Hand-over after the visit to the welding cell maker

They build compact arc welding cells and sell them through dealers to small fabrication shops. They want a six-axis, hollow-wrist arc welding robot that arrives with wire feeder and torch mounted, because the dealers' fitters are not robot specialists. Volume is 4,000 a year.

**Work.** Frames and pipe joints, two shifts a day. Reach is 1,440 mm from the swivel axis to the wrist centre. Payload is 12 kg, with its centre up to 80 mm beyond the tool flange. Speeds: swivel and elbow 260°/s, shoulder 230°/s, roll and bend 470°/s, torch twist 700°/s. The swivel must cover at least 150° each way, and the torch 180° each way, to go round a pipe without letting go. Repeatability is 0.05 mm. Reducers should last 5,000 working hours.

**Room.** Forearm and wrist must pass between clamps 220 mm apart, with no torch cable hanging where it can catch. With feeder and torch the robot may weigh 175 kg, the limit of the dealers' lifting gear.

**What it meets.**
- Pedestal: four M16 threads on a 260 mm square.
- Tool flange: 50 mm bore, 62 mm pilot, eight M4 and a 4 mm pin hole on a 56 mm circle.
- Torch: air-cooled, 350 A, 32 mm shank, 22 mm cable.
- Feeder: about 4 kg, for 0.8 to 1.6 mm wire.
- Cabinet: 200 V three-phase, 1.5 kVA.

**Surroundings.** Spatter, grinding dust and fume; IP54. ISO 10218-1 applies, and they want mechanical limits on the first three axes. Any battery must be changeable by a dealer from outside.

**Price.** Works cost under €9,000 for the arm, without feeder, torch and cabinet. They will compare us on that figure.

# The design

**What 12 kg at full reach asks of the joints**

The shoulder axis stands 155 mm forward of the swivel, the lower arm is 614 mm long, and the wrist centre lies 640 mm forward of the elbow and 200 mm above it. Reach is 155 + 614 + √(640² + 200²) = 1,440 mm.

I budget 26 kg for the lower arm, 25 kg for the elbow, 11 kg for the forearm, 5 kg for the wrist and 5 kg for the feeder with its bracket. Stretched out level with the payload, their moments add up to about 62 kg m, or 600 N m at the shoulder. The elbow sees about 210 N m at its worst angle. The bend axis carries 12 kg × 9.81 × 0.18 m = 21 N m, plus 2 to 3 N m for the wrist itself.

**A 22 mm cable through the wrist**

The torch cable runs in a 50 mm passage through barrel, forearm and flange. Motors behind the elbow, driving the wrist through nested shafts, would keep the forearm light. But the roll reducer's 55.1 mm bore has room for only one 54 mm tube round that passage.

So the two wrist motors, 40 mm square, lie crosswise in the forearm, and a toothed belt runs forward in each cheek of a fork. A strain wave reducer for bend lies between the right cheek and the wrist. The left cheek takes the twist drive into the wrist, where spur gears and a 25:1 hypoid pair turn it on to the hollow flange. Over both cheek covers the forearm is 196 mm wide.

**A lower arm on one side**

A yoke round the elbow would need a second hub and bearing, and would take the room of the motors on the left. I put one arm on the right. It is hollow ductile iron, about 95 × 64 mm with 7 mm walls. At the shoulder's 1,250 N m peak it sees about 30 MPa, and at the rear stop's 44 kN × 0.107 m = 4,700 N m about 113 MPa. Ductile iron yields at 220 MPa or more, so stiffness decides. Aluminium of the same section would bend more than twice as far.

Head, elbow, forearm and wrist are aluminium, to stay under 175 kg. The base is grey iron, since its weight sits on the pedestal.

**Six drives from four motor sizes**

The price aim favours few motor types. Swivel and elbow share a 1 kW motor, bend and twist a 150 W one. The shoulder has 1.5 kW and the roll 200 W. All are 200 V units for 6,000 rpm, with brakes and absolute encoders.

| Axis | Ratio | Motor speed, rpm | Torque rated / peak, N m |
|---|---|---|---|
| Swivel | 117 | 5,080 | 300 / 900 |
| Shoulder | 120 | 4,600 | 500 / 1,250 |
| Elbow | 108 | 4,680 | 245 / 612 |
| Roll | 75 | 5,875 | 33 / 92 |
| Bend | 76.5 | 5,990 | 27 / 73 |
| Twist | 50 | 5,990 with bend moving | 13 / 36 |

By estimate the swivel turns 79 kg m², so its peak torque reaches 260°/s in 79 × 4.54 / 900 = 0.4 s. The first three axes use cycloidal reducers, which stand shock. Roll and bend use strain wave units for low backlash.

The shoulder is the compromise. Its reducer is rated at 500 N m and holds 600 N m at full stretch. The next size, about 183 mm across, outgrows the arm's 178 mm hub, so I kept the smaller one.

**Stopping a runaway arm**

At full speed the stretched arm brings ½ × 79 × 4.54² = 814 J to the swivel stop. A rigid stop would pass all of that to the castings. A 22 mm pin of tempered 42CrMo4 bends instead: its plastic moment is 22³ / 6 × 800 MPa, about 1,400 N m, so it bends by 814 / 1,400 = 0.58 rad, or 33°, and is then renewed. It meets the base lug at 171.4°, behind a controlled range of 170°. If the motor still pushes with its 900 N m, the pin bends some 8 to 10° further, so its slot in the head, cut for 33°, must be lengthened.

Two polyurethane blocks stop the shoulder, backed by a rib of the head so that their screws carry none of the blow. The elbow has one buffer on a 16 mm pin, which bends in the same way.

The rear block sets how far the arm may lie back. At full speed and full stretch the arm brings it 471 J, and its weight adds 600 N m × 0.27 rad = 162 J. The block takes that in about 29 mm, at 44 kN, which is 15.5° on its radius of 107 mm. At about 101.5° from upright the arm would lie on the welding cable that crosses the deck. So it meets the block at 84°, behind a controlled range of 81°, and comes to rest at 99.5°, about 10 mm above the cable. A range of 90° would carry it 7° too far. This takes the motor as cut off when the block is met. Still pushing with its peak of 1,250 N m, it would squeeze the block by about 39 mm, or 21°, and the arm would strike the cable.

**Cables that turn with the joints**

Nine lines rise through a 50 mm tube in the middle of the swivel. Below it they lie in one free turn on the base floor. With 0.95 m free, 170° of swivel twists them by 180° a metre. Hanging them outside the head would sweep cables round the pedestal.

At the roll axis, two flat leads, 14 × 3 mm, wind about 2.4 turns round the shaft like a clock spring. The harness and the welding lines climb the outside of the lower arm in two conduits.

**Processes at 4,000 a year**

Base, lower arm and head are sand cast, since they are large and cored. Elbow, forearm and wrist are gravity die cast on sand cores. Most outside walls have 1.2 to 3° of draft, and the main machined faces 3 mm of stock. The four thin covers repay pressure dies. Flat plates are laser cut, with no blanking tools to pay for.

For the price I leave the aluminium castings without heat treatment and size their joints to suit. A steel ring spreads the shoulder's twelve M10 screws, 456 kN over about 5,200 mm², to 88 MPa. Their friction holds 456 kN × 0.15 × 45 mm = 3,100 N m. As-cast A356 yields near 88 MPa, so the loss of preload must be measured; half would still hold the 1,250 N m peak. The spur gears are hardened but not tooth-ground, as they run under 10 m/s.

**Grease in, dust out, current off the bearings**

Gear rooms have lip seals on steel tracks, whose hardening isn't specified yet. Flat gaskets, 1 mm thick, close to 0.8 mm under the cheek covers, connector plate and battery cover. A phenolic disc with a 3 mm web, shoulder bushes and a ceramic pin part the torch mount from the flange, so that welding current cannot return through the bearings. The live feeder stands on its own plastic base.

**Assembly and service**

The swivel reducer is bolted to the head, and both go on to the base. Shoulder reducer, motor and lower arm follow, then the elbow, the roll unit and the forearm. The wrist is built on the bench and set into the fork; its shafts, motors and belts go in from the cheeks. Covers, conduits, feeder and torch come last.

The encoders' backup battery and its board sit on a cover of their own at the back of the base. Motor plates slide to tighten the belts. Pins through the shoulder and elbow, and drilled spots on the other axes, restore the zeros.

**Check against the brief**

- Reach: met, 1,440 mm.
- Payload: met for static torque. The shoulder holds it at about half of its peak, but above its continuous rating.
- Speeds: the ratios allow them; to be tested under load. Raising the full load at full stretch at 230°/s takes 600 × 4.0 = 2.4 kW, more than the shoulder motor's 1.5 kW. From 30° below level to 30° above, that lasts 60 / 230 = 0.26 s; whether the motor and the 1.5 kVA cabinet can give such a burst is part of that test; if they can't, a larger motor and cabinet must be agreed with the buyer. Bend and twist have almost no motor speed in hand.
- Swivel and torch travel: met, ±170° for 150° and ±210° for 180°.
- 220 mm gap: met with the forearm unrolled, 196 mm. Rolled about 30° it measures some 220 mm across its rounded corners, which leaves no clearance: missed there. The right cheek cover, which has about 8 mm to spare inside, must be made some 5 mm flatter. The torch cable lies between the cheeks; whether it bows out at full bend is to be tested too.
- Reducer life of 5,000 h: to be checked over real welding cycles. At full stretch, and turning all the time at the 15 rpm for which such reducers are rated, the shoulder gives about 6,000 × (500/600)^(10/3) = 3,300 h. For 5,000 h it may average 15 × 3,300 / 5,000 = 9.9 rpm there, or 59°/s; a weld at 10 mm/s turns it by under 1°/s. Starts and stops between welds load it more, and their share is to be worked out. If it is too much, the shoulder needs the next reducer size, with a wider arm hub and the stop pads moved out to clear it, which adds weight and cost.
- Mass: 157 kg estimated, to be weighed.
- Repeatability, IP54 and the 1.5 kVA supply: to be tested.
- Mechanical limits: fitted on all three axes, though the swivel's pin still needs its longer slot; ISO 10218-1 to be assessed. Laid back at full speed, with the motor cut off, the arm stops clear of the deck and its cable by the sum above; how far the block really gives, and whether the stop circuit cuts the motor in time, is to be tested. If not, the rear block and the range must come forward by at least 4°. The wrist axes have no hard stops.
- Pedestal, flange, torch, feeder and outside battery change: met, with four M16 holes on 260 mm; 50 mm bore, 62 mm pilot, eight M4 and the pin on 56 mm; a 32 mm clamp; 4 kg, for 0.8 to 1.6 mm wire; and ten outside screws, eight for the battery's cover and two for the pack.
- Cost: not costed; the parts must be priced against the €9,000 before release. Shared motors, castings without heat treatment, unground gear teeth and laser-cut plates serve it.

The roll motor turns a large hollow reducer, so its control also needs a test.

design.py (build123d, millimetres) builds the pieces and their assembly, and ends with product, the parts list, where each made piece names the folder of its shop programs. Its other words: bodies: what moves as one, the first standing still; joins: how the copies of a body hold; joints: a tree, each at 0 in the pose drawn; stops: copies that meet at the end of a range; couples: gears, screws, belts and cables; cables: drawn only; order: each copy with the way it comes from, and how far; show: about six seconds of the product at work; stands: false if it is held, hung or bolted down; mounted: what a wall, door or bench holds; hosted: borne by the machine named in part_of; part_of: the larger machine; yearly: how many are made in a year; spec: the ratings, loads, sizes and flows of such a product; drives: what moves each axis; tools: tool points with their payload; unit: two parts of one bought reducer or screw. Part 1 of 5:

FILE: design.py
"""Six-axis hollow-wrist arc welding robot, 1440 mm reach, with wire feeder and torch.

Each link is built in its own frame: x forward, y to the robot's left, z up, the origin on the axis that moves it
(the forearm's on the wrist centre). The axes are S (swivel), L (shoulder), U (elbow), R (roll), B (bend), T (twist).
"""
import functools
import math
from collections import defaultdict, namedtuple

from build123d import *


# ---------------------------------------------------------------- axes
SHOULDER = (155, 450)
ARM_LENGTH, ELBOW_RISE, FOREARM_LENGTH, FLANGE_FACE = 614, 200, 640, 100
LEAN, PITCH, BEND = -48, 28.5, -85  # lower arm from upright, forearm above level, wrist from straight
RANGES = {"S": (-170, 170), "L": (-81, 155), "U": (-85, 140), "R": (-150, 150), "B": (-135, 90), "T": (-210, 210)}
DRAFT, STOCK, LEAD_IN = 2, 3, 0.5  # castings: degrees, machining stock; chamfer at the mouth of a seat
PLAY, TIGHT = 0.04, 0.02  # off a pilot that slides in, on a journal that is pressed
NIP = 0.1  # how far a clamped bearing ring stands out of its seat
GASKET, GASKET_GAP, RING_RECESS = 1, 0.8, 1.6  # flat gaskets free and fitted, and the depth for a 2 mm O-ring: both squeezed 20%
THREAD_PITCH = {3: 0.5, 4: 0.7, 5: 0.8, 6: 1, 8: 1.25, 10: 1.5, 12: 1.75, 16: 2, 25: 1.5}
CLEARANCE = {3: 3.4, 4: 4.5, 5: 5.5, 6: 6.6, 8: 9, 10: 11, 12: 13.5, 16: 18}
HEAD_D = {3: 5.5, 4: 7, 5: 8.5, 6: 10, 8: 13, 10: 16, 12: 18, 16: 24}  # ISO 4762
BUTTON_HEAD = {3: (5.7, 1.65), 4: (7.6, 2.2), 5: (9.5, 2.75)}  # ISO 7380
SUNK_HEAD = 2.24  # ISO 10642: diameters across the head
KEY_AF = {3: 2.5, 4: 3, 5: 4, 6: 5, 8: 6, 10: 8, 12: 10, 16: 14}
KEYS = {8: (2, 1.0), 10: (3, 1.4), 14: (5, 2.3), 19: (6, 2.8), 22: (6, 2.8)}  # DIN 6885: shaft -> key width, depth in the hub
BELT_PITCH, BELT_WIDTH, PULLEY_WIDTH = 5, 9, 11.5  # HTD 5M
OVERRUN, BUFFER_D, BUFFER_HEIGHT, BUFFER_FLOOR, DOG_RADIUS = 3, 26, 18, 6, 9  # L and U meet a buffer so many degrees past their range


def polar(radius, angle, at=(0, 0)):
    return (at[0] + radius * math.cos(math.radians(angle)), at[1] + radius * math.sin(math.radians(angle)))


def ring(circle, count, start=0, at=(0, 0)):
    """Places evenly spaced on a circle of that diameter."""
    return [polar(circle / 2, start + k * 360 / count, at) for k in range(count)]


def grid(us, vs):
    return [(u, v) for u in us for v in vs]


def belt_centres(length, teeth):
    """The distance at which a belt of that length is taut on two pulleys."""
    spans = length - BELT_PITCH * sum(teeth) / 2
    return (spans + math.sqrt(spans**2 - 2 * (BELT_PITCH * (teeth[1] - teeth[0]) / math.pi) ** 2)) / 4


def stop_angle(radius):
    """Degrees from a radial dog to its buffer on that radius, at the end of the range."""
    return OVERRUN + math.degrees(math.asin((BUFFER_D / 2 + DOG_RADIUS) / radius))


def rounded(corners):
    """The outline of a polygon (u, v, corner radius), anticlockwise."""
    chain = []
    for before, (u, v, r), after in zip([corners[-1], *corners], corners, [*corners[1:], corners[0]]):
        back, on = ((Vector(*p[:2]) - Vector(u, v)).normalized() for p in (before, after))
        centre = Vector(u, v) + (back + on) * (r / abs(on.cross(back).Z))
        chain.append((centre.X, centre.Y, math.copysign(r, on.cross(back).Z)))
    return chain


# ---------------------------------------------------------------- servo motors; the two small sizes have tapped flanges
Motor = namedtuple("Motor", "flange corner plate circle bolt pilot spigot shaft reach stator brake encoder")
BIG_MOTOR = Motor(130, 22, 12, 145, 8, 110, 5, 22, 46, 88, 42, 52)
MID_MOTOR = Motor(100, 16, 10, 115, 6, 95, 3, 19, 32, 74, 36, 46)
ROLL_MOTOR = Motor(60, 8, 7, 70, 5, 50, 3, 14, 13.5, 52, 32, 20)
WRIST_MOTOR = Motor(40, 5, 6, 46, 4, 30, 2.5, 8, 17, 62, 36, 20)

# ---------------------------------------------------------------- base
FOOT, FOOT_HEIGHT, FOOT_CORNER = 300, 18, 14
FOOT_BOLTS = grid((-130, 130), (-130, 130))
FOOT_DOWELS = [(-100, -132), (132, -100), (132, 100)]
DRUM_RADIUS, DRUM_TOP, DRUM_WALL, DRUM_BAND = 149, 158, 11, 144
RELIEF_RADIUS, RELIEF_TOP = 39, 84  # hollows in the drum, for the spanner at the foot bolts
STOP_LUG_TIP, STOP_LUG_HALF, STOP_LUG_LEVELS = 170, 13, (122, 140, DRUM_TOP - 2)  # underside at root and tip, and top
BOX_BACK, BOX_FRONT, BOX_HALF, BOX_TOP, THROAT_HALF = -243, -173, 139, 136, 92
BOX_BEVEL, BOX_BEVEL_LEAN = 1, 4  # a cast chamfer round the connector plate's face, where no chamfer mill reaches
BASE_DECK, SWIVEL_SEAT = (78, 96), 92
CARRIER_SCREWS = ring(124, 8, 22.5)
GREASE_WAYS, GREASE_GALLERY, SWIVEL_INLET, SWIVEL_INLET_SEAT = ring(88, 3, 90), 104, (0, 82), 146  # fresh grease enters under the reducer and leaves over it
BASE_FLOOR, BASE_FLOOR_SEAT, BASE_FLOOR_SCREWS = (286, 110, 1.5), 5, ring(298, 4, 45)  # side, corner radius and thickness
PLATE_THICKNESS, PANEL_THICKNESS, GUARD_THICKNESS = 3, 4, 4
PLATE_SCREWS = [*grid((-126, -63, 0, 63, 126), (11, BOX_TOP - 11)), *grid((-126, 126), (BOX_TOP / 2,))]
BASE_SOCKETS = {"power": (-6, 39), "encoder": (44, 39), "welding": (-56, 41), "gas": (-75, 91)}
HATCH_AT, HATCH_SIZE, HATCH_RIM, HATCH_SCREWS = (33, 91), (148, 34), 11, grid((-78, -26, 26, 78), (-22.5, 22.5))  # the battery's window
BOARD_AT, BOARD_SIZE, BOARD_HOLES = (36, 0), (70, 32), grid((-31, 31), (-12, 12))  # on the battery cover
BATTERY_AT, BOARD_LEVEL = (-44, 0), 10
EARTH_AT, EARTH_FACE = (20, 84), BOX_FRONT - 10
HARNESS_D, HARNESS_CLIP_AT, PANEL_TRAVEL = 43, (-158, -44, 42), 120  # the clip comes out with the connector plate
HARNESS_BRACKET_WIDTH, HARNESS_BRACKET_SCREWS = 24, grid((-104, -90), HARNESS_CLIP_AT[2:])
LOOP_RADIUS, LOOP_BEND, LOOP_LEVEL = 114, 59, 27  # the harness lies in one free turn on the floor of the base
LOOP_START, LOOP_STEP, LOOP_LENGTHS = 217, 50, 6  # where that turn starts, and its lengths, in degrees
CLIP_SCREWS, CLIP_FOOT = ring(9, 2, 90), 6

# ---------------------------------------------------------------- turning head
HEAD_BOTTOM, HEAD_FLOOR, DECK_TOP, DECK_RADIUS, HEAD_WALL = 160, 202, 262, 225, 13
RING_RADIUS, RING_RIGHT, RING_LEFT = 89, -52, 0
HEAD_ROWS = [  # z, x from, x to, y from, y to, corner radius right and left
    (HEAD_BOTTOM - STOCK, -146, 146, -146, 146, 144, 144), (190, -148, 152, -138, 153, 136, 146), (222, -148, 168, -112, 160, 95, 148),
    (255, -135, 185, -92, 163, 56, 146), (290, -72, 200, -72, 146, 30, 126), (325, -8, 214, -57, 100, 16, 94),
    (360, 36, 227, -51, 50, 10, 46), (395, 60, 238, -50, 15, 9, 12), (425, 67, 241, -50, 8, 9, 6), (450, 68, 242, -50, 7, 9, 5)]
SKIRT_AT, SKIRT_RADIUS, SKIRT_SIDE = (-30, 0), 172, -158
DECK_SIDE, DECK_FRONT, DECK_WALL = -166, -104, 16
DECK_SCREWS = [*(polar(DECK_RADIUS - 8, a) for a in (148, 164, 193, 211)), (-128, -157), (-128, 144)]
LIFT_BOLT, LIFT_EYES, LUG_TOP = (-196, 10), [(102, -146), (102, 168)], 218  # three threads for eyebolts, round the centre of mass
BOWL_DRAIN = (-92, 208)
STOP_PIN_AT, STOP_PIN_D, STOP_PIN_TIP, STOP_PIN_ROOT = (-161, 0), 22, 140, 206  # free to bend below its root
SWIVEL_STOP = round(180 - math.degrees(math.asin((STOP_LUG_HALF + STOP_PIN_D / 2) / -STOP_PIN_AT[0])), 1)
SHOULDER_STOP, SHOULDER_DOG_ANGLE, SHOULDER_DOG_HALF = 107, 108, 12  # radius of the stops; the dog on the lower arm
STOP_PAD, STOP_PAD_SEAT, STOP_PAD_SCREW = (34, 50), -54, 16  # across and along the dog's way; the screw lies so far from the middle toward the abutment
STOP_PADS = [(polar(SHOULDER_DOG_HALF + STOP_PAD[1] / 2, a + way, polar(SHOULDER_STOP, a, SHOULDER)), a + way - 90)  # middle and turn, for the arm laid back and laid forward
             for a, way in ((SHOULDER_DOG_ANGLE - RANGES["L"][0] + OVERRUN, 90), (SHOULDER_DOG_ANGLE - RANGES["L"][1] - OVERRUN, -90))]
ABUTMENT = [(48, 368, 2), (56, 346, 5), (177, 310, 5), (188, 317, 2), (160, 354, 6), (80, 374, 6)]  # the rib that backs both pads
SWIVEL_MODULE, SWIVEL_TEETH, SWIVEL_MOTOR_ANGLE = 1.5, (24, 88), 112
SWIVEL_MOTOR_AT = polar(SWIVEL_MODULE * sum(SWIVEL_TEETH) / 2, SWIVEL_MOTOR_ANGLE)
SWIVEL_CASE_SCREWS = ring(202, 8, SWIVEL_MOTOR_ANGLE + 22.5)
SWIVEL_PILOTS, SWIVEL_TUBE = (156, 180), (50, 55)  # carrier and case; bore and outside
SWIVEL_TUBE_ENDS, SWIVEL_TRACK = (82, HEAD_FLOOR + 14), 94  # its lip stands above the bowl's drain
LANES = {"arm power": (12, (11, -11)), "arm encoders": (9, (3.5, 1)), "welding": (17, (-6.5, -11)), "gas": (8, (-16.5, 2)), "feeder control": (5, (-7, 4.5)),
         "S power": (8, (-9, 14.5)), "S encoder": (5, (1.5, 13)), "L power": (9, (17, 1.5)), "L encoder": (5, (11, 12))}  # each line's diameter and place in the tube
GUARD_SCREWS = [(-62, 184), (14, 184)]
CONDUIT_D, BUSH_D, BUSH_SEAT, BUSH_LENGTH = 32, 37, 36, 14  # the rubber bushes that grip the conduit are squeezed 20%
CONDUIT_START, FITTING_AT = (-131, DECK_TOP - BUSH_SEAT / 2), (-131, 228)
MARK_AT, MARK_TOP, MARK_HOLES, POST_HOLE = (92, -6), 551, [(-16, 0), (16, 0)], (84, 528)
ZERO_PIN, SHOULDER_ZERO, ELBOW_ZERO = 6, (MARK_AT[0] - SHOULDER[0], 90), (-32, -90)  # a pin goes through both links at 0; places from the axis

# ---------------------------------------------------------------- lower arm
ARM_PARTING, ARM_WALL = -90, 7
HUB_RADIUS, HUB_INNER, HUB_OUTER, HUB_CROWN = 89, -72, -114, -128
TOP_RADIUS, TOP_INNER, TOP_SEAT = 69, -46, -88
ARM_ROWS = [  # z, x from, x to, y from, y to, corner radius outside and inside
    (20, -86, 86, -112, -75, 8, 6), (70, -90, 62, -124, -75, 12, 8), (120, -93, 29, -135, -76, 16, 10), (170, -96, 7, -140, -77, 18, 10),
    (220, -98, -2, -142, -78, 18, 10), (300, -99, -4, -142, -78, 18, 10), (380, -96, -3, -141, -78, 18, 10), (440, -89, 4, -139, -77, 20, 10),
    (500, -80, 24, -134, -72, 24, 10), (555, -71, 49, -127, -64, 28, 10), (600, -66, 64, -120, -60, 26, 10), (635, -62, 62, -114, -60, 22, 10),
    (660, -47, 47, -107, -60, 15, 10), (674, -26, 26, -99, -60, 7, 8)]
ARM_POCKETS, ARM_POCKET_D = [(-51, 255), (-45, 425)], 50
HUB_CIRCLE = 151
HUB_SCREWS = [*ring(HUB_CIRCLE, 16, 11.25), *(polar(HUB_CIRCLE / 2, a) for a in (0, 22.5, 180, 202.5))]
HUB_PLUG, (HUB_LOBES, HUB_LOBE_HOLES) = (0, -40), ([polar(radius, a) for a in (17, 238, 307)] for radius in (85, 88.5))
ELBOW_STOP, ELBOW_BUFFER_ANGLE, ELBOW_BUFFER_STEP, ELBOW_BUFFER_FOOT = 97, 7, -43, 32
ELBOW_PIN_D, ELBOW_PIN_BOSS, ELBOW_PIN_ROOT, ELBOW_PIN_SEATED, ELBOW_DOG_TIP = 16, 34, -20, 48, -52  # the pin inside the buffer is free to bend beyond its root
ELBOW_DOG_ANGLES = [ELBOW_BUFFER_ANGLE + limit + way * stop_angle(ELBOW_STOP) for limit, way in zip(RANGES["U"], (-1, 1))]
ELBOW_DOGS, ELBOW_DOG_ROOTS = ([polar(radius, a, (0, ARM_LENGTH)) for a in ELBOW_DOG_ANGLES] for radius in (ELBOW_STOP, TOP_RADIUS - DOG_RADIUS))
SHOULDER_PILOTS, SHOULDER_CARRIER_SCREWS = (126, 136), ring(90, 12, 15)  # carrier and case
PRESSURE_RING, PRESSURE_RING_SEAT = (60, 108, 4), -20  # bore, outside and thickness
ELBOW_PILOTS, ELBOW_CARRIER_SCREWS, ELBOW_CASE_SCREWS = (96, 110), ring(74, 6), ring(123, 12, 15)
SEAL_WASHER = (6.7, 10, 1)  # bore, outside and thickness: it keeps the grease out of the hollow input gears of L and U
CLAMP_FACE, CLAMP_AT, CLAMP_SIZE, CLAMP_GAP, CLAMP_SHEET = -146, (-51, 292), (98, 68), (BUSH_SEAT, BUSH_SEAT), 3
CLAMP_SCREWS = grid((-86, -16), (270, 314))
ARM_HOLES = [*grid((-36, -24), (306, 324)), *grid((-78, -66), (296, 314))]
ARM_MARKS = [(-72, 124, -77), (-50, 506, -68)]  # the lower plate is sunk, so that its screws pass over the rear stop pad

# ---------------------------------------------------------------- elbow housing
BARREL_AT, BARREL_RADIUS, BARREL_BACK, BARREL_FRONT = (0, ELBOW_RISE), 72, 104, 260
NECK = [(0, 0, 81), (228, 146, 28), (224, 182, 28), (140, 182, 28), (84, 104, -24)]
NECK_RIGHT, NECK_LEFT, ELBOW_RIM, ELBOW_SEAT, ELBOW_MOTOR_SEAT = -38, 44, -44, -26, 42
BULGE = [(142, 144, 26), (184, 168, 48), (186, 224, 46), (140, 246, 24)]
BULGE_SEAM, ELBOW_COVER_TOP = -116, -170
SPOUT_AT, SPOUT_ANGLE, SPOUT_Y = (102, 110), 50, BULGE_SEAM - BUSH_SEAT / 2
SPOUT_DRAFT = 4  # inside, where the halves of the die shut on each other at the mouth
SPOUT_SCREWS = [polar(28, SPOUT_ANGLE + way, polar(7, SPOUT_ANGLE, SPOUT_AT)) for way in (-90, 90)]
BULGE_SCREWS = [(130, 261), (225, 232), (225, 160), (178, 127)]
ROUND_COVER_AT, ROUND_COVER_D, ROUND_COVER_SEAT, ROUND_COVER_SCREWS = (116, 58), 72, 58, ring(60, 4, 20)
FEEDER_SEAT, FEEDER_PAD_SCREWS = 90, grid((-22, 26), (-14, 26))
FEEDER_SCREWS = grid((-140, -60), (-30, 46))
ELBOW_BUFFER, DRESS_BOSS, ELBOW_PLUG, SHOULDER_PLUG = polar(ELBOW_STOP, ELBOW_BUFFER_ANGLE), (130, 40), (16, -10), (155, -36)
DRESS_LUG, DRESS_LUG_FACE = (45, -80), -22
NECK_RECESS, ELBOW_MARK_SEAT = [(154, 87, 5), (196, 124, 4), (140, 124, 4), (135, 100, 4)], 4
SWIVEL_OUTLET, TOP_PLUG_SEAT, TWIST_PLUG, TWIST_PLUG_SEAT = (-44, -14), -116, (54, -52), -44  # flush grease plugs
ROLL_BELT, ROLL_TEETH, ROLL_MOTOR_ANGLE = 425, (36, 54), 170
ROLL_MOTOR_AT = polar(belt_centres(ROLL_BELT, ROLL_TEETH), ROLL_MOTOR_ANGLE, BARREL_AT)
ROLL_PORT_LEVEL, ROLL_PORTS, ROLL_PLUG_SEATS = 131, (-30, -37.5), (267, 57)  # grease inlet from above and outlet from the left, opposite on the reducer
ROLL_PLATE_SCREWS = [polar(38, a) for a in (90, 180, 270)]
ROLL_CASE_SCREWS, ROLL_PULLEY_SCREWS = ring(106, 8, 22.5), ring(66, 6)
ROLL_OUTPUT_SCREWS = ring(74, 8, 90)  # the first is reached through the way of the wrist leads
ROOT_SCREWS, ROOT_DOWEL = ring(78, 8, 22.5), polar(29.5, 258)
ROLL_PULLEY_FACE, ROLL_SEAT, ROLL_OUTPUT, ROLL_BEARING_SEAT, ROLL_SHAFT_END = 96, 122, 164, 237, 264
GEAR_CASE = [(*BARREL_AT, 76), (*ROLL_MOTOR_AT, 59)]
GEAR_CASE_SCREWS = [*(polar(71, a, BARREL_AT) for a in (-100, -40, 20, 80)), *(polar(54.5, a, ROLL_MOTOR_AT) for a in (105, 170, 235))]
GEAR_CASE_DOWELS = [polar(71.5, a, BARREL_AT) for a in (60, -70)]  # they centre the cover's seal
PASSAGE, ROLL_TUBE_D, LEAD_WAY = 50, 54, [(-3, 36, 6.1), (3, 36, 6.1)]
FLAT_LEAD, COIL_MIDDLE, COIL_ROOM, COIL_RADII, COIL_START, COIL_EIGHTHS = (14, 3), 195, 126, (54, 36), 250, 19  # the two wrist leads, side by side
LINER_SIZE, LINER_GAP = (34, 0.5), (205, 235)  # width and thickness; degrees between which the leads come in
LEAD_SLEEVE, LEAD_TIE = (212, ROLL_SHAFT_END - 2), 218
BULGE_FLOOR, LEAD_PLATE_THICKNESS, LEAD_PLATE_SCREWS = -66, 2, [(179, 139), (191, 140.5)]
LEAD_SOCKET_AT, LEAD_SOCKET_SIZE, LEAD_SOCKET_EARS, LEAD_SOCKET_ENDS, LEAD_PLUG_TOP = (COIL_MIDDLE, 166), (34, 12), ring(22, 2, 90), (-10, 6), 20

# ---------------------------------------------------------------- forearm
ROOT_FACE, ROOT_SEAT = BARREL_FRONT + 1 - FOREARM_LENGTH, -358
ROOT_WASHER = (6.5, 13.5, 2.5)  # the eight M6, drawn to 9.5 kN, bear with 90 MPa and hold 440 N m by friction
BLANKING_SCREW, BLANKING_COLLAR = 16, 19
CHEEK_CORNERS = [(-205, 81, 400), (-335, 80, 100), (-374, 69, 18), (-374, -37, 15), (-250, -30, 600), (-105, -30, 200)]
CHEEK = [(0, 0, 54), *rounded([(7, 54, 1), *CHEEK_CORNERS, (-12, -53, 1)])[1:-1]]
LEFT_CHEEK = [(0, 0, 47), *CHEEK[1:]]
LEFT_COVER = [(14, -16, 24), (11, 19, 24), *CHEEK[1:]]
FORK_RIGHT, FORK_LEFT, CHEEK_FLOOR, CHEEK_SEAM, COVER_TOPS, COVER_WALL = -62, 64, 70, 80, (-101, 93), 2.5
WINDOW_END, BRIDGE_UNDERSIDE = -212, 25.5
CHEEK_BOSS, CHEEK_BOSS_HOLE = (-178, -26, 11), 69  # under each cheek, a thread for a user's fittings
RIGHT_COVER_SCREWS = [(37, 30), (33, -34), (-53, -36), (-120, -24), (-192, -24), (-278, -25), (-365, -27), (-363, 65), (-296, 74), (-188, 71), (-122, 64), (-40, 53)]
LEFT_COVER_SCREWS = [(16, 36), (25, -29), (-52, -29), *RIGHT_COVER_SCREWS[3:8], (-250, 74), (-160, 68), (-71, 52)]
BEND_BELT, BEND_PULLEYS, TWIST_BELT, TWIST_PULLEYS, PULLEY_FACE, MOTOR_LEVEL = 625, (20, 30), 740, (18, 36), 76, 51
BEND_MOTOR_AT, TWIST_MOTOR_AT = ((-round(math.sqrt(belt_centres(*belt) ** 2 - MOTOR_LEVEL**2), 1), MOTOR_LEVEL) for belt in ((BEND_BELT, BEND_PULLEYS), (TWIST_BELT, TWIST_PULLEYS)))
PLUG_WINDOWS, BRIDGE_WALL = {"-Y": (-348, -293), "+Y": (-253.5, -222.5)}, -222  # under each cheek cover, a hand hole to the far motor's plug
MOTOR_PLATE_SCREWS = [(-31, 0), (31, 0)]
BEND_OUTPUT_SCREWS, BEND_CASE_SCREWS, BEND_DOWELS = ring(38, 6), ring(81, 8, 22.5), ring(38, 2, 90)
DOWEL, DIAMOND_HEAD, DIAMOND_LAND, DIAMOND_WAIST = (4, 12), 5.5, 1, 3  # the second pin of the bend unit is relieved toward the first

# ---------------------------------------------------------------- wrist and torch
WRIST_RADIUS, WRIST_BACK, WRIST_FRONT, CHANNEL_HALF = 59, 28, 81, 26
RIGHT_EAR, LEFT_EAR, BEND_SEAT, GEAR_FLOOR, GEAR_LID_TOP = -61, 56, -47, 48, 63
BEND_UNIT_END, BEND_PIN, BEND_PIN_BEARING = FORK_RIGHT + 28.5, (8, 12), 34.5  # the wave generator's inner bearing slides on a pin in the wrist
TWIST_TEETH, HYPOID_OFFSET, RING_GEAR_D, RING_GEAR_BAND, RING_GEAR_FACE = 46, 20, 82, 7, 47  # module 1; the offset is 24% of the ring
PINION_AT = (math.sqrt(TWIST_TEETH**2 - HYPOID_OFFSET**2), -HYPOID_OFFSET)
GEAR_LID, GEAR_ROOM = [(0, 0, 44), (41.5, -36, 37), (*PINION_AT, 33)], [(*at, TWIST_TEETH / 2 + 2) for at in ((0, 0), PINION_AT)]
GEAR_LID_SCREWS = [polar(38, 75), polar(38, 140), polar(38, 205), (-2, -45), (38, -60), (68, -38), (56, 5)]
TRUNNION_SCREWS, RETAINER_SCREWS, RING_GEAR_SCREWS = ring(33, 4, 45), ring(109, 8, 22.5), ring(61.5, 8)
GEAR_LID_DOWELS, TRUNNION_PILOT = [polar(37, 105), polar(37, 236)], 24
TWIST_BEARING_SEAT, SMALL_SEAT, SMALL_RELIEF, SMALL_SEAL = 68, 18.99, 16, (13, 19, 3)  # level of the crossed roller bearing; N7 bore for the 6800 bearings
PINION_HEAD, PINION_COLLAR, SHIM = (27.5, 39.5), 14.5, 0.3  # the shim sets the hypoid's backlash
PINION_BEARING, PINION_PAIR_AT, PINION_SHOULDER = (12, 24, 6), 47, 21.5  # a matched pair of 7901, back to back, their preload ground in
PINION_BEARINGS = [PINION_PAIR_AT + way * PINION_BEARING[2] for way in (-1, 1)]
PINION_BOSS, PINION_BOSS_TOP, PINION_KEEPER, PINION_KEEPER_SCREWS = 36.5, PINION_BEARINGS[1] - 2 * NIP, 1.5, ring(30, 4, 45)
PINION_GEAR_DISH, PINION_GEAR_BODY, PINION_GEAR_WEB, PINION_WASHER = (17, 38), 42.5, (56.7, 59.2), (15, 2)  # the gear is dished over boss and keeper
TAIL_SEAL, CHANNEL_END = (30, 35), 25  # the lip seal on the flange's tail
WRIST_PAD, TWIST_OUTLET, BEND_PLUG, BEND_PLUG_SEAT = 61, (56, 0), (0, -34), 49
TOOL_PILOT, TOOL_SCREWS, TOOL_DOWEL = 62, ring(56, 8, 22.5), (0, 28)
TORCH_PLATE_SCREWS = [*TOOL_SCREWS[:5], TOOL_SCREWS[7]]
TORCH_PLATE_D, TORCH_PLATE_FACE, TORCH_D = 96, 114, 32
SCREW_BUSH, SCREW_BUSH_SEAT = (5.6, 10, 1.5), 108  # shank, flange and its thickness: with these bushes and a ceramic pin, no metal crosses the insulating disc
TORCH_FLAT = 14.5  # the clamp draws the torch on to this flat, which clocks its neck
BRACKET_TOP, BRACKET_BOTTOM, BRACKET_HALF, BRACKET_SCREWS = -26, -42, 11, [(-6, -36), (6, -36)]
BRACKET_DOWELS, TORCH_CLAMP_DOWEL = [(-7.5, -29.5), (7.5, -29.5)], (193, -34)
STIFFENER, STIFFENER_SCREWS = 5, [(136, 0), (152, 0)]
TORCH_CLAMP_SPAN, TORCH_CLAMP_HALF, TORCH_CLAMP_SCREWS = (172, 214), 22, grid((183, 203), (-34, 19.5))
NECK_START, NECK_RADIUS, NECK_ANGLE, NECK_RUN, NOZZLE_LENGTH = 262, 70, 32, 20, 78


# ================================================================ sketches and features
# An axis is "X", "Y" or "Z"; across it, places are (y, z), (x, z) or (x, y).
# An outline is a chain of circles (u, v, r), anticlockwise, joined by their tangents; r < 0 is a hollow curve.
PLANES = {"X": Plane.YZ, "Y": Plane.XZ, "Z": Plane.XY}


def spot(axis, level, at=(0, 0)):
    return Vector(*{"X": (level, at[0], at[1]), "Y": (at[0], level, at[1]), "Z": (at[0], at[1], level)}[axis])


def plane(axis, level):
    return Plane(spot(axis, level), PLANES[axis].x_dir, PLANES[axis].z_dir)


def sign(side):
    return 1 if side[0] == "+" else -1


def facing(side, level, at=(0, 0), turn=0):
    """A place whose z looks toward that side, such as "-Y"."""
    return Plane(spot(side[1], level, at), PLANES[side[1]].x_dir, spot(side[1], sign(side))).location * Rot(0, 0, turn)


def grown(chain, by):
    return [(u, v, r + by) for u, v, r in chain]


def shifted(places, by):
    return [(u + by[0], v + by[1], *rest) for u, v, *rest in places]


def swung(chain, at, turn):
    """An outline, turned about its origin and set at a place."""
    return [(*polar(v, turn + 90, polar(u, turn, at)), r) for u, v, r in chain]


def oblong(u0, u1, v0, v1, r):
    return [(u0 + r, v0 + r, r), (u1 - r, v0 + r, r), (u1 - r, v1 - r, r), (u0 + r, v1 - r, r)]


def centred(wide, high, r):
    return oblong(-wide / 2, wide / 2, -high / 2, high / 2, r)


def square(side, r, at=(0, 0), turn=0):
    return [(*place, r) for place in ring((side - 2 * r) * math.sqrt(2), 4, 45 + turn, at)]


def arcs(chain):
    """Start, middle and end of each arc of an outline."""
    normals = [math.degrees(math.atan2(b[1] - a[1], b[0] - a[0]) - math.acos((a[2] - b[2]) / math.dist(a[:2], b[:2]))) for a, b in zip(chain, [*chain[1:], chain[0]])]
    out = []
    for (u, v, r), start, end in zip(chain, [normals[-1], *normals], normals):
        sweep = (end - start) % 360 if r > 0 else -((start - end) % 360)
        out.append([polar(r, start + sweep * k / 2, (u, v)) for k in range(3)])
    return out


def outline(chain):
    if len(chain) == 1:
        return Face(Wire.make_circle(chain[0][2], Plane((*chain[0][:2], 0))))
    bows = arcs(chain)
    return Face(Wire([edge for bow, following in zip(bows, [*bows[1:], bows[0]]) for edge in (Edge.make_three_point_arc(*bow), Edge.make_line(bow[2], following[0]))]))


def polygon(points):
    return Face(Wire.make_polygon(points))


def extruded(axis, shape, start, end):
    face = outline(shape) if isinstance(shape, list) else shape
    return Solid.extrude(plane(axis, start) * face, spot(axis, end - start))


def revolved(axis, profile, places):
    solid = Solid.revolve(Plane.XZ * (polygon(profile) if isinstance(profile, list) else profile), 360, Axis.Z)
    return [solid.moved(facing("+" + axis, 0, at, 7)) for at in places]


def prism(axis, shape, start, end, mode=Mode.ADD):
    """An outline or a face, extruded between two levels."""
    face = outline(shape) if isinstance(shape, list) else shape
    return extrude(plane(axis, start) * face, abs(end - start), dir=spot(axis, end - start).normalized(), mode=mode)


def turned(axis, profile, places=((0, 0),), mode=Mode.ADD):
    """A profile of (radius, level), or a face in those terms, revolved about the axis at each place."""
    return add(revolved(axis, profile, places), mode=mode)


def steps(start, *lengths, bore=0):
    """The profile of a shaft from a level on, through steps of (diameter, level at which it ends)."""
    points, level = [(bore / 2, start)], start
    for d, end in lengths:
        points += [(d / 2, level), (d / 2, end)]
        level = end
    return [*points, (bore / 2, level)]


def broken(profile, size=LEAD_IN):
    """A turned profile with its outside corners chamfered."""
    area = sum(a[0] * b[1] - a[1] * b[0] for a, b in zip(profile, [*profile[1:], profile[0]]))
    out = []
    for before, here, after in zip([profile[-1], *profile], profile, [*profile[1:], profile[0]]):
        back, on = Vector(*before) - Vector(*here), Vector(*after) - Vector(*here)
        if here[0] > 0 and on.cross(back).Z * area > 0 and min(back.length, on.length) > 2 * size:
            out += [tuple(Vector(*here) + way.normalized() * size)[:2] for way in (back, on)]
        else:
            out.append(here)
    return out


def rods(axis, d, start, end, places=((0, 0),), mode=Mode.ADD):
    return turned(axis, steps(start, (d, end)), places, mode)


def drill(axis, d, start, end, places=((0, 0),)):
    return rods(axis, d, start, end, places, Mode.SUBTRACT)


def pad(axis, chain, start, end, edge=0, draft=DRAFT):
    """An outline drawn from a parting to a level, with draft, its far edge rounded."""
    with BuildPart() as part:
        far = grown(chain, -abs(end - start) * math.tan(math.radians(draft)))
        loft([plane(axis, start) * outline(chain), plane(axis, end) * outline(far)], ruled=True)
        if edge:
            fillet(part.faces().sort_by(Axis((0, 0, 0), spot(axis, end - start)))[-1].edges(), edge)
    return part.part


def parted(chain, right, left, edge=0, parting=0):
    """A pad to each side of a parting across y."""
    return [pad("Y", chain, parting, level, edge) for level in (right, left)]


def blend(solids, radius):
    """Joins solids to the part in hand with a cast fillet."""
    add(solids)
    fillet(edges(Select.NEW), radius)


def section(z, x0, x1, y0, y1, r0, r1, parting):
    """A level section with round corners, whose flanks lean in from the parting."""
    edges = []
    for (a, b), y, r in (((x0, x1), y0, r0), ((x1, x0), y1, r1)):
        lean = math.copysign(max(abs(y - parting) - 0.9 * r, 0) * math.tan(math.radians(1.5 * DRAFT)), b - a)
        start, first, second, end = Vector(a, parting, z), Vector(a + lean, y, z), Vector(b - lean, y, z), Vector(b, parting, z)
        deep, wide = min(r, abs(y - parting) - 1.5), (second - first).normalized() * min(r, (second - first).length / 2 - 1)
        p, q, s, t = first + (start - first).normalized() * deep, first + wide, second - wide, second + (end - second).normalized() * deep
        bow = lambda m, corner, n: Edge.make_bezier(m, m + (corner - m) * 0.55, n + (corner - n) * 0.55, n)
        edges += [Edge.make_line(start, p), bow(p, first, q), Edge.make_line(q, s), bow(s, second, t), Edge.make_line(t, end)]
    return Face(Wire(edges))


def flowing(rows, parting=0, wall=0):
    """A smooth body through rows of sections; with a wall, the room inside it."""
    with BuildPart() as part:
        loft([section(z, x0 + wall, x1 - wall, y0 + wall, y1 - wall, max(r0 - wall, 5), max(r1 - wall, 3), parting) for z, x0, x1, y0, y1, r0, r1 in rows])
    return part.part


def dome(axis, chain, seam, top, edge, taper=0):
    """A cover's outside: drafted at the seam, rolling over into a flat top; its tail is drawn in by the share taper."""
    levels = ((0, 0, 0), (0.35, 0.07, 0.1), (0.68, 0.24, 0.35), (0.91, 0.58, 0.7), (1, 1, 1))  # shares of height, edge and taper
    with BuildPart() as part:
        shortened = lambda t: Matrix([[1 - taper * t, 0, 0, 0], [0, 1, 0, 0], [0, 0, 1, 0]])
        loft([plane(axis, seam + (top - seam) * h) * Face(outline(grown(chain, -edge * e)).outer_wire().transform_geometry(shortened(t))) for h, e, t in levels])
    return part.part


def gear_face(module, teeth, backlash=0.1):
    """Involute teeth, 20 degrees, the first one on +x."""
    pitch = module * teeth / 2
    base, root, tip = pitch * math.cos(math.radians(20)), pitch - 1.25 * module, pitch + module
    involute = lambda r: math.tan(math.acos(base / r)) - math.acos(base / r) if r > base else 0
    half = lambda r: math.degrees((math.pi * module / 2 - backlash) / (2 * pitch) + involute(pitch) - involute(r))
    edges = []
    for a in (k * 360 / teeth for k in range(teeth)):
        rising, falling = ([polar(r, a + way * half(r)) for r in (root, pitch, tip)[::-way]] for way in (-1, 1))
        edges += [Edge.make_three_point_arc(*rising), Edge.make_line(rising[2], falling[0]), Edge.make_three_point_arc(*falling),
                  Edge.make_line(falling[2], polar(root, a + 360 / teeth - half(root)))]
    return Face(Wire(edges))


def keyway(shaft, start, end):
    width, depth = KEYS[shaft]
    prism("Z", polygon([(0, -width / 2), (shaft / 2 + depth, -width / 2), (shaft / 2 + depth, width / 2), (0, width / 2)]), start, end, Mode.SUBTRACT)


def block(x0, x1, y0, y1, z0, z1, mode=Mode.ADD):
    with Locations(((x0 + x1) / 2, (y0 + y1) / 2, (z0 + z1) / 2)):
        Box(abs(x1 - x0), abs(y1 - y0), abs(z1 - z0), mode=mode)


# Machined features. Each is cut from a side, such as "-Y", from its top level down to its floor.
Flat = namedtuple("Flat", "name side chain top floor")
Seat = namedtuple("Seat", "name side at d top floor cored fit", defaults=(0, False))
Drilled = namedtuple("Drilled", "name side places d top floor kind", defaults=("drill",))  # kind: drill, flat (counterbore) or ream
Groove = namedtuple("Groove", "name side at inside d top floor corner", defaults=(0,))
Tapped = namedtuple("Tapped", "name side places size top depth spare", defaults=(3,))  # spare: pitches drilled past the thread


def witness(side, at, level):
    """A drilled spot that lines up with its fellow across a joint at 0"""
    return Drilled("zero spot", side, [at], 2, level + sign(side), level - sign(side))


def grease_port(side, at, seat, floor):
    """A way for grease, with the thread and seat of its flush plug."""
    return [Drilled("plug seat", side, [at], 10, seat + 8 * sign(side), seat, "flat"), Drilled("grease way", side, [at], 6.75, seat, floor), Tapped("grease plug", side, [at], 8, seat, 10.5)]


def tap_drill(cut):
    """Diameter and depth of the hole under a thread."""
    return round((cut.size - THREAD_PITCH[cut.size]) * 20) / 20, cut.depth + cut.spare * THREAD_PITCH[cut.size]


def removed(cut):
    """The solids that a machined feature takes away."""
    axis, up = cut.side[1], sign(cut.side)
    point = lambda d: up * d / 2 * math.tan(math.radians(20))
    if isinstance(cut, Flat):
        return [extruded(axis, cut.chain, cut.floor, cut.top)]
    if isinstance(cut, Seat):
        mouth = [(cut.d / 2, cut.top - up * LEAD_IN), (cut.d / 2 + LEAD_IN, cut.top)] if cut.fit else [(cut.d / 2, cut.top)]
        return revolved(axis, [(0, cut.floor), (cut.d / 2, cut.floor), *mouth, (0, cut.top)], [cut.at])
    if isinstance(cut, Groove):
        profile = polygon(steps(cut.floor, (cut.d, cut.top), bore=cut.inside))
        return revolved(axis, profile.fillet_2d(cut.corner, profile.vertices().group_by(Axis.Y)[up < 0]) if cut.corner else profile, [cut.at])
    if isinstance(cut, Drilled):
        return revolved(axis, [(0, cut.floor - (cut.kind != "flat") * point(cut.d)), (cut.d / 2, cut.floor), (cut.d / 2, cut.top), (0, cut.top)], cut.places)
    core, deep = tap_drill(cut)
    profile = steps(cut.top, (cut.size, cut.top - up * cut.depth), (core, cut.top - up * deep))
    return revolved(axis, [*profile[:-1], (0, cut.top - up * deep - point(core))], cut.places)


def machine(cuts):
    """Takes the machined features out of the part in hand, side by side."""
    for side in dict.fromkeys(cut.side for cut in cuts):
        add([solid for cut in cuts if cut.side == side for solid in removed(cut)], mode=Mode.SUBTRACT)


# ================================================================ outer bodies of the links, as cast
@functools.cache
def base_body():
    root, tip, top = STOP_LUG_LEVELS
    with BuildPart() as lug:
        add(pad("Z", grown(oblong(130, STOP_LUG_TIP, -STOP_LUG_HALF, STOP_LUG_HALF, 5), 0.6), root, top, 2))
        prism("Y", polygon([(140, root - 1), (STOP_LUG_TIP + 2, root - 1), (STOP_LUG_TIP + 2, tip)]), -20, 20, Mode.SUBTRACT)
    with BuildPart() as part:
        add(pad("Z", [(0, 0, DRUM_RADIUS)], -STOCK, DRUM_TOP + STOCK, draft=1.2))
        half = [(BOX_BACK - 2 * STOCK, -BOX_HALF, 9), (BOX_FRONT, -BOX_HALF, 12), (-152, -THROAT_HALF, 14), (-90, -THROAT_HALF, 10)]
        blend(pad("Z", rounded([*half, *((x, -y, r) for x, y, r in reversed(half))]), -STOCK, BOX_TOP, 5, 1.2), 8)
        turned("Z", [(DRUM_RADIUS - 2.9, DRUM_BAND), (DRUM_RADIUS, DRUM_TOP + 4), (DRUM_RADIUS - 6, DRUM_TOP + 4)], mode=Mode.SUBTRACT)  # tapered band under the rim
        turned("Z", [(0, FOOT_HEIGHT), (RELIEF_RADIUS, FOOT_HEIGHT), (RELIEF_RADIUS + 1, RELIEF_TOP - 24), (RELIEF_RADIUS - 3, RELIEF_TOP), (0, RELIEF_TOP)], FOOT_BOLTS[2:], Mode.SUBTRACT)
        add(pad("Z", square(FOOT, FOOT_CORNER), -STOCK, FOOT_HEIGHT + 1, 3))
        add(pad("Z", oblong(-30, 32, -FOOT / 2 - 3, FOOT / 2 + 3, 3), -STOCK, FOOT_HEIGHT, 1))  # reference pads
        add(lug.part)
    return part.part


DECK_PLAN = rounded([(-260, DECK_SIDE - 2, 20), (DECK_FRONT + 6, DECK_SIDE - 2, 20), (DECK_FRONT + 12, -70, 10), (-20, -60, 20), (-20, 156, 20), (-260, 150, 20)])


@functools.cache
def head_body():
    with BuildPart() as deck:
        turned("Z", outline(rounded([(40, 166, 1), (140, 166, 1), (DECK_RADIUS, 204, 16), (DECK_RADIUS, DECK_TOP + STOCK, 1), (40, DECK_TOP + STOCK, 1)])))
        prism("Z", DECK_PLAN, HEAD_BOTTOM, DECK_TOP + 20, Mode.INTERSECT)
    with BuildPart() as part:
        add(flowing(HEAD_ROWS))
        for root, tip in ((-60, -166), (60, 188)):  # lifting lugs
            blend(pad("Y", oblong(72, 128, 186, LUG_TOP + 6, 12), root, tip, 5), 6)
        add(deck.part)
        turned("Z", outline(rounded([(90, 163, 1), (SKIRT_RADIUS, 170, 6), (SKIRT_RADIUS, 196, 6), (90, 208, 1)])), [SKIRT_AT])
        turned("Y", outline(rounded([(10, RING_RIGHT - STOCK, 1), (RING_RADIUS - 1, RING_RIGHT - STOCK, 6), (RING_RADIUS + 1, 9, 9), (10, 9, 1)])), [SHOULDER])
        add(parted(oblong(MARK_AT[0] - 25, MARK_AT[0] + 25, 470, MARK_TOP + STOCK, 6), -17, 5, 2))  # zero mark post
        add([pad("Y", swung(oblong(-STOP_PAD[0] / 2 - 1, STOP_PAD[0] / 2 + 1, -10, STOP_PAD[1] / 2 + 2, 6), *place), -30, STOP_PAD_SEAT - STOCK) for place in STOP_PADS])
        add(pad("Y", grown(rounded(ABUTMENT), 2), -44, STOP_PAD_SEAT - BUFFER_HEIGHT + 1, 1.5))
    return part.part


@functools.cache
def arm_body():
    with BuildPart() as part:
        add(flowing(ARM_ROWS, ARM_PARTING))
        add(pad("Y", [(0, 0, 86), (-32, 116, 38)], -150, HUB_OUTER - 2, 5, 14), mode=Mode.SUBTRACT)  # scoop round the hub screws
        add(parted([(0, 0, HUB_RADIUS)], HUB_OUTER - STOCK, HUB_INNER + STOCK, 3, ARM_PARTING))
        add(pad("Y", [(0, 0, 65)], HUB_OUTER, HUB_CROWN, 4, 8))
        blend([pad("Y", [(0, ARM_LENGTH, TOP_RADIUS)], ARM_PARTING, level, edge) for level, edge in ((TOP_INNER + STOCK, 0), (-103, 11))], 8)
        blend(parted(oblong(-104, 2, 252, 332, 8), CLAMP_FACE - STOCK, -84, 3, ARM_PARTING), 2)  # pad of the conduit clamp
        add([pad("Y", oblong(x - 9, x + 9, z - 24, z + 24, 4), ARM_PARTING, y + 2) for x, z, y in ARM_MARKS])
        add([half for at in HUB_LOBES for half in parted([(*at, 9)], HUB_OUTER + 1, -77, 1.5, ARM_PARTING)])
        dog = swung(centred(STOP_PAD[0] - 4, 2 * SHOULDER_DOG_HALF, 4), polar(SHOULDER_STOP + 1, SHOULDER_DOG_ANGLE), SHOULDER_DOG_ANGLE)
        add(pad("Y", grown(dog, 0.6), ARM_PARTING, STOP_PAD_SEAT - 2))
        add(parted([(-42, ARM_LENGTH + 12, 24), (*ELBOW_DOGS[1], DOG_RADIUS + 3)], -96, -64, 2, ARM_PARTING))  # ear of the rear dog, drawn out to the radius of the one buffer
        add([pad("Y", [(*at, DOG_RADIUS + 1) for at in ends], ARM_PARTING, ELBOW_DOG_TIP) for ends in zip(ELBOW_DOGS, ELBOW_DOG_ROOTS)])  # each dog runs in to the hub
    return part.part


@functools.cache
def elbow_body():
    with BuildPart() as part:
        add(parted(NECK, NECK_RIGHT, NECK_LEFT, 22))
        blend(pad("Y", [(*DRESS_BOSS, 12)], -15, -48), 5)
        blend(revolved("X", steps(BARREL_BACK, (2 * BARREL_RADIUS, BARREL_FRONT + STOCK)), [BARREL_AT]), 8)
        root = [(141, 143, 27), (213, 161, 44), (213, 227, 44), (138, 247, 24.5)]
        waist = [(141.5, 143.5, 26.5), (193, 165, 46.5), (194, 225, 45.5), (139, 246.5, 24.2)]
        blend(loft([plane("Y", y) * outline(chain) for y, chain in ((0, root), (-66, waist), (BULGE_SEAM - STOCK, BULGE))], mode=Mode.PRIVATE), 4)
        prism("X", GEAR_CASE, BARREL_BACK - STOCK, BARREL_BACK + 10)
        add(pad("Y", [(0, 0, 76)], 0, ELBOW_RIM - STOCK))
        add(pad("Y", square(112, 22), 0, ELBOW_MOTOR_SEAT + STOCK))
        add(pad("Y", [(*ROUND_COVER_AT, ROUND_COVER_D / 2 + 3)], 0, ROUND_COVER_SEAT + STOCK))
        add(parted(oblong(-36, 40, 50, FEEDER_SEAT + STOCK, 7), -27, 39, 3))
        add(parted(oblong(120, 146, 255, 292, 7), -12, 12, 3))  # lug for tying on a user's cables
        add(parted(shifted(oblong(-24, 24, -9, 40, 6), ELBOW_ZERO), -26, ELBOW_MARK_SEAT + 2, 2))  # zero mark post
        add(pad("Y", rounded(NECK_RECESS), NECK_LEFT + 1, NECK_LEFT - 3, 1.5, 15), mode=Mode.SUBTRACT)
        add(parted(oblong(-88, -60, ELBOW_PLUG[1] - 12, ELBOW_PLUG[1] + 12, 5), -6, 28, 2))  # grease inlet
        add(parted([(30, -53, 16), (*DRESS_LUG, 8)], DRESS_LUG_FACE, 6, 2))
    return part.part


@functools.cache
def forearm_body():
    with BuildPart() as part:
        lean = (CHEEK_SEAM + STOCK) * math.tan(math.radians(1.2))
        add([pad("Y", grown(cheek, lean), 0, way * (CHEEK_SEAM + STOCK), draft=1.2) for way, cheek in ((-1, CHEEK), (1, LEFT_CHEEK))])
        turned("X", outline(rounded([(5, ROOT_FACE - STOCK, 1), (BARREL_RADIUS, ROOT_FACE - STOCK, 1), (BARREL_RADIUS, -352, 30), (52, -300, 1), (5, -300, 1)])))
        add(parted([CHEEK_BOSS], 2 - CHEEK_SEAM, CHEEK_SEAM - 2, 2))
    return part.part

@functools.cache
def fork_gap():
    """The way of the torch cable: a channel under the motor bridge, and the window between the cheeks."""
    with BuildPart() as part:
        prism("Z", rounded([(WINDOW_END, -52, 46), (-90, FORK_RIGHT - 1, 100), (90, FORK_RIGHT - 1, 2), (90, FORK_LEFT, 2), (-90, FORK_LEFT, 100), (WINDOW_END, 52, 46)]), -100, 110)
        loft([plane("X", x) * outline(oblong(-half, half, -100, BRIDGE_UNDERSIDE, 14)) for x, half in ((ROOT_SEAT + 2, 46), (-120, 56))])
        add(pad("Y", [(0, 0, 25.2)], FORK_RIGHT - 2, FORK_RIGHT + 2, draft=20), mode=Mode.SUBTRACT)
        rods("X", PASSAGE - 5, ROOT_FACE - 25, ROOT_SEAT + 5)
        rods("Y", 50, 0, 110)
    return part.part


@functools.cache
def wrist_body():
    with BuildPart() as part:
        turned("X", outline(rounded([(5, WRIST_BACK, 1), (WRIST_RADIUS, WRIST_BACK, 14), (WRIST_RADIUS, WRIST_FRONT + STOCK, 1), (5, WRIST_FRONT + STOCK, 1)])))
        add(pad("Y", [(0, 0, 52), (52, -20, 22), (52, 20, 22)], 0, RIGHT_EAR - STOCK))
        add(pad("Y", grown(GEAR_LID, 2), 0, LEFT_EAR + STOCK))
        add(pad("Y", oblong(30, 79, -74, -30, 10), 0, -34, 5))
        add(pad("Y", oblong(32, 76, -60, -24, 6), -20, -45, 3))  # boss of the grease inlet
        add(parted(oblong(44, 79, 45, WRIST_PAD + 1.5, 5), -24, 24, 3))
    return part.part


# ================================================================ base
PANEL_OUTLINE, BOX_MOUTH = oblong(-134, 134, 4, BOX_TOP - 4, 6), oblong(-117, 117, 18, BOX_TOP - 18, 8)


@functools.cache
def base_pattern():
    with BuildPart() as bevel:
        flank, start = [(BOX_HALF + 0.5, -20, 9), (BOX_HALF - BOX_BEVEL_LEAN, BOX_TOP, 9)], BOX_BACK + BOX_BEVEL + STOCK
        block(BOX_BACK - 3 * STOCK, start, -FOOT, FOOT, -FOOT, FOOT)
        add(pad("X", grown(rounded([*flank, *((-y, z, r) for y, z, r in reversed(flank))]), STOCK), start, BOX_BACK - 2 * STOCK - 1, draft=45), mode=Mode.SUBTRACT)
    with BuildPart() as part:
        add(base_body())
        add(bevel.part, mode=Mode.SUBTRACT)
        add(pad("Z", [(0, 0, DRUM_RADIUS - DRUM_WALL - 2)], DRUM_TOP + 10, BASE_DECK[1], 8), mode=Mode.SUBTRACT)  # well of the reducer
        add(pad("Z", [(130, -26, 8), (130, 26, 8)], BASE_DECK[1] - 2, DRUM_TOP - 2, 3))  # backs the stop lug
    return part.part


@functools.cache
def base_cores():
    """The cable room under the deck, and its way back to the connector plate"""
    with BuildPart() as part:
        add(pad("Z", [(0, 0, DRUM_RADIUS - DRUM_WALL + 1)], -30, BASE_DECK[0], 10))
        rods("Z", 52, 60, 125)
        prism("X", oblong(-78, 78, 10, 68, 10), -190, -90)
        prism("X", BOX_MOUTH, BOX_BACK - 36, EARTH_FACE - 5)
        prism("X", oblong(-121, 121, 9, BOX_TOP - 10, 8), BOX_BACK + 17, EARTH_FACE)
        add(pad("Z", [(0, 48, 10), (0, DRUM_RADIUS, 10)], BASE_DECK[0] + 2, BASE_DECK[0] - 6, 4), mode=Mode.SUBTRACT)  # rib round the grease inlet
    return [part.part]


BASE_CUTS = [
    Flat("foot", "-Z", oblong(-255, 156, -158, 158, 12), -STOCK - 1, 0),
    Drilled("foot bolt holes", "-Z", FOOT_BOLTS, CLEARANCE[16], 0, FOOT_HEIGHT + 2),
    Drilled("locating pin holes", "-Z", FOOT_DOWELS, 12, 0, FOOT_HEIGHT + 2, "ream"),
    Drilled("spot faces", "-Z", CARRIER_SCREWS, 22, BASE_DECK[0] - 1, BASE_DECK[0] + 2, "flat"),
    Flat("floor recess", "-Z", square(BASE_FLOOR[0] + 1, BASE_FLOOR[1]), 0, BASE_FLOOR_SEAT),
    Tapped("floor screws", "-Z", BASE_FLOOR_SCREWS, 4, BASE_FLOOR_SEAT, 8),
    Flat("rim", "+Z", [(0, 0, DRUM_RADIUS + 2)], DRUM_TOP + STOCK + 1, DRUM_TOP),
    Seat("reducer pilot", "+Z", (0, 0), SWIVEL_PILOTS[0], BASE_DECK[1], SWIVEL_SEAT, 50, True),
    Seat("cable way", "+Z", (0, 0), 60, SWIVEL_SEAT, BASE_DECK[0] - 1, 50),
    Seat("grease gallery and o-ring recess", "+Z", (0, 0), GREASE_GALLERY, SWIVEL_SEAT, SWIVEL_SEAT - RING_RECESS, 60),
    Seat("oil seal seat", "+Z", (0, 0), 72, SWIVEL_SEAT - RING_RECESS, SWIVEL_SEAT - 10, 60, True),
    Drilled("carrier screw holes", "+Z", CARRIER_SCREWS, CLEARANCE[12], SWIVEL_SEAT, BASE_DECK[0] - 1),
    *(Flat("connector plate face", side, oblong(BOX_BACK - 22, BOX_BACK, -155, 155, 10.5), top, floor) for side, top, floor in (("-Z", 0, 68), ("+Z", BOX_TOP + 1, 68))),
    Tapped("connector plate screws", "-X", PLATE_SCREWS, 5, BOX_BACK, 11),
    Drilled("grease riser", "+Z", GREASE_WAYS[:1], 6.75, SWIVEL_SEAT, SWIVEL_INLET[1]),
    Drilled("grease inlet", "+Y", [SWIVEL_INLET], 8.5, SWIVEL_INLET_SEAT + 2, GREASE_WAYS[0][1] - 2.5),
    Tapped("grease plug", "+Y", [SWIVEL_INLET], 10, SWIVEL_INLET_SEAT + 2, 13),
    witness("+X", (0, 150), STOP_LUG_TIP - 0.4),
    Tapped("earth screw", "-X", [EARTH_AT], 5, EARTH_FACE, 11)]


def casting(pattern, cores, cuts):
    """A link: its outer body, less its cores, then machined."""
    with BuildPart() as part:
        add(pattern)
        for core in cores:
            add(core, mode=Mode.SUBTRACT)
        machine(cuts)
    return part.part


def make_base():
    return casting(base_pattern(), base_cores(), BASE_CUTS)


def flat_plate(chain, thickness, *holes):
    """A sheet on z = 0; each of holes is (diameter, places)."""
    with BuildPart() as part:
        prism("Z", chain, 0, thickness)
        for d, places in holes:
            drill("Z", d, 0, thickness, places)
    return part.part


SOCKET_D = {"power": 34, "encoder": 28, "welding": 26, "gas": 14}  # no plug fits another's socket
SOCKET_SCREWS = [place for name, at in BASE_SOCKETS.items() for place in ring(SOCKET_D[name] + 16, 2, 45, at)]
BATTERY_SCREWS = ring(40, 2, 0, BATTERY_AT)
HATCH, HATCH_COVER = centred(*HATCH_SIZE, 2), centred(*(size + 2 * HATCH_RIM for size in HATCH_SIZE), 5)
PANEL_THREADS = [*SOCKET_SCREWS, *shifted(HATCH_SCREWS, HATCH_AT)]
BRACKET_HEEL = (BOX_BACK - GASKET_GAP, HARNESS_CLIP_AT[1] - HARNESS_D / 2 - CLIP_FOOT, HARNESS_CLIP_AT[2])
BRACKET_FOOT_THREADS, BRACKET_LEG_THREADS = [(y - BRACKET_HEEL[1], 0) for y, _ in HARNESS_BRACKET_SCREWS], shifted(CLIP_SCREWS, (0, HARNESS_CLIP_AT[0] - BRACKET_HEEL[0]))
BRACKET_FOOT, BRACKET_LEG = 40, 96


def make_panel_gasket():
    with BuildPart() as part:
        add(flat_plate(PANEL_OUTLINE, GASKET, (CLEARANCE[5], PLATE_SCREWS)))
        prism("Z", BOX_MOUTH, 0, GASKET, Mode.SUBTRACT)
    return part.part


def make_connector_plate():
    with BuildPart() as part:
        add(flat_plate(PANEL_OUTLINE, PANEL_THICKNESS, (CLEARANCE[5], [*PLATE_SCREWS, *HARNESS_BRACKET_SCREWS]), (4, PANEL_THREADS),
                       *((SOCKET_D[name] + 0.5, [at]) for name, at in BASE_SOCKETS.items())))
        prism("Z", shifted(HATCH, HATCH_AT), 0, PANEL_THICKNESS, Mode.SUBTRACT)
    return part.part


def make_battery_cover():
    """It carries the pack and its board, so the battery is changed with the connector plate in place"""
    return flat_plate(HATCH_COVER, PLATE_THICKNESS, (CLEARANCE[4], [*HATCH_SCREWS, *BATTERY_SCREWS]), (4.2, shifted(BOARD_HOLES, BOARD_AT)))


def make_battery_cover_gasket():
    with BuildPart() as part:
        add(flat_plate(HATCH_COVER, GASKET, (CLEARANCE[4], HATCH_SCREWS)))
        prism("Z", HATCH, 0, GASKET, Mode.SUBTRACT)
    return part.part


def make_harness_bracket():
    """An angle: its foot lies on z = 0 against the connector plate, and its leg carries the harness clip on x = 0"""
    t, half, long = PLATE_THICKNESS, HARNESS_BRACKET_WIDTH / 2, 2 * BRACKET_LEG
    inside = oblong(-long, -t, t, long, t)
    with BuildPart() as part:
        prism("Y", grown(inside, t), -half, half)
        prism("Y", inside, -half, half, Mode.SUBTRACT)
        block(-BRACKET_FOOT, 1, -long, long, -1, BRACKET_LEG, Mode.INTERSECT)
        drill("Z", 5, 0, t, BRACKET_FOOT_THREADS)
        drill("X", 3, -t, 0, BRACKET_LEG_THREADS)
    return part.part


def make_base_floor():
    """It shuts the cable room, and the greased harness loop slides on it"""
    side, corner, thickness = BASE_FLOOR
    return flat_plate(square(side, corner), thickness, (CLEARANCE[4], BASE_FLOOR_SCREWS))


def make_battery_board():
    with BuildPart() as part:
        Box(*BOARD_SIZE, 1.6, align=(Align.CENTER, Align.CENTER, Align.MIN))
        drill("Z", 3.2, 0, 1.6, BOARD_HOLES)
    return part.part


# ================================================================ turning head
@functools.cache
def head_cores():
    with BuildPart() as deck:
        turned("Z", outline(rounded([(60, HEAD_FLOOR + STOCK, 1), (180, HEAD_FLOOR + STOCK, 10), (DECK_RADIUS - DECK_WALL, 213, 10), (DECK_RADIUS - DECK_WALL, 315, 1), (60, 315, 1)])))
        prism("Z", grown(DECK_PLAN, -DECK_WALL), HEAD_FLOOR, 320, Mode.INTERSECT)
        prism("Z", [(*STOP_PIN_AT, 26), (-225, LIFT_BOLT[1], 22)], HEAD_FLOOR, 320, Mode.SUBTRACT)  # boss of the stop pin and the lifting point
    with BuildPart() as bowl:
        add(flowing(HEAD_ROWS[:7], 0, HEAD_WALL))
        block(-200, 250, -200, 200, HEAD_FLOOR + STOCK, 322, Mode.INTERSECT)
        add(deck.part)
        mouth = lambda x, y: rounded([(-125, -44, 15), (46, -44, 20), (54, 10, 10), (x, 10, 12), (x - 45, y - 40, 90), (30, y, 90), (-125, y - 6, 15)])
        loft([plane("Z", 225) * outline(mouth(140, 138)), plane("Z", 390) * outline(mouth(214, 168))])
    with BuildPart() as shoulder:
        turned("Y", steps(-80, (32, -17), (102, 9.5)), [SHOULDER])
    with BuildPart() as gear_room:
        turned("Z", steps(140, (174, 163), (136, 182), (49, HEAD_FLOOR + 9)))
    return [bowl.part, shoulder.part, gear_room.part]


def stator_outline(motor):
    return rounded([(*polar(0.482 * motor.flange, 90 * k + a), motor.flange / 25) for k in range(4) for a in (-21, 21)])


def motor_screws(motor, at=(0, 0), turn=0):
    return ring(motor.circle, 4, 45 + turn, at)


SWIVEL_MOTOR_SCREWS = motor_screws(MID_MOTOR, SWIVEL_MOTOR_AT, SWIVEL_MOTOR_ANGLE)
SWIVEL_MOTOR_FLOOR = HEAD_FLOOR - MID_MOTOR.spigot - RING_RECESS
HEAD_FIXTURE = [SWIVEL_CASE_SCREWS[1], SWIVEL_CASE_SCREWS[6]]
STOP_PAD_SCREWS = [polar(STOP_PAD_SCREW, turn + 90, at) for at, turn in STOP_PADS]
HEAD_CUTS = [
    Flat("reducer face", "-Z", [(0, 0, 152)], HEAD_BOTTOM - STOCK - 1, HEAD_BOTTOM),
    *(Flat("room for the stop pin to bend", "-Z", [(*at, STOP_PIN_D / 2 + 2) for at in ring(swing, 2, 90, STOP_PIN_AT)], top, floor)
      for swing, top, floor in ((56, HEAD_BOTTOM, STOP_PIN_ROOT - 10), (12, STOP_PIN_ROOT - 10, STOP_PIN_ROOT))),
    Seat("reducer pilot", "-Z", (0, 0), SWIVEL_PILOTS[1], HEAD_BOTTOM, 166, 130, True),
    Seat("gear room", "-Z", (0, 0), 142, 166, 184),
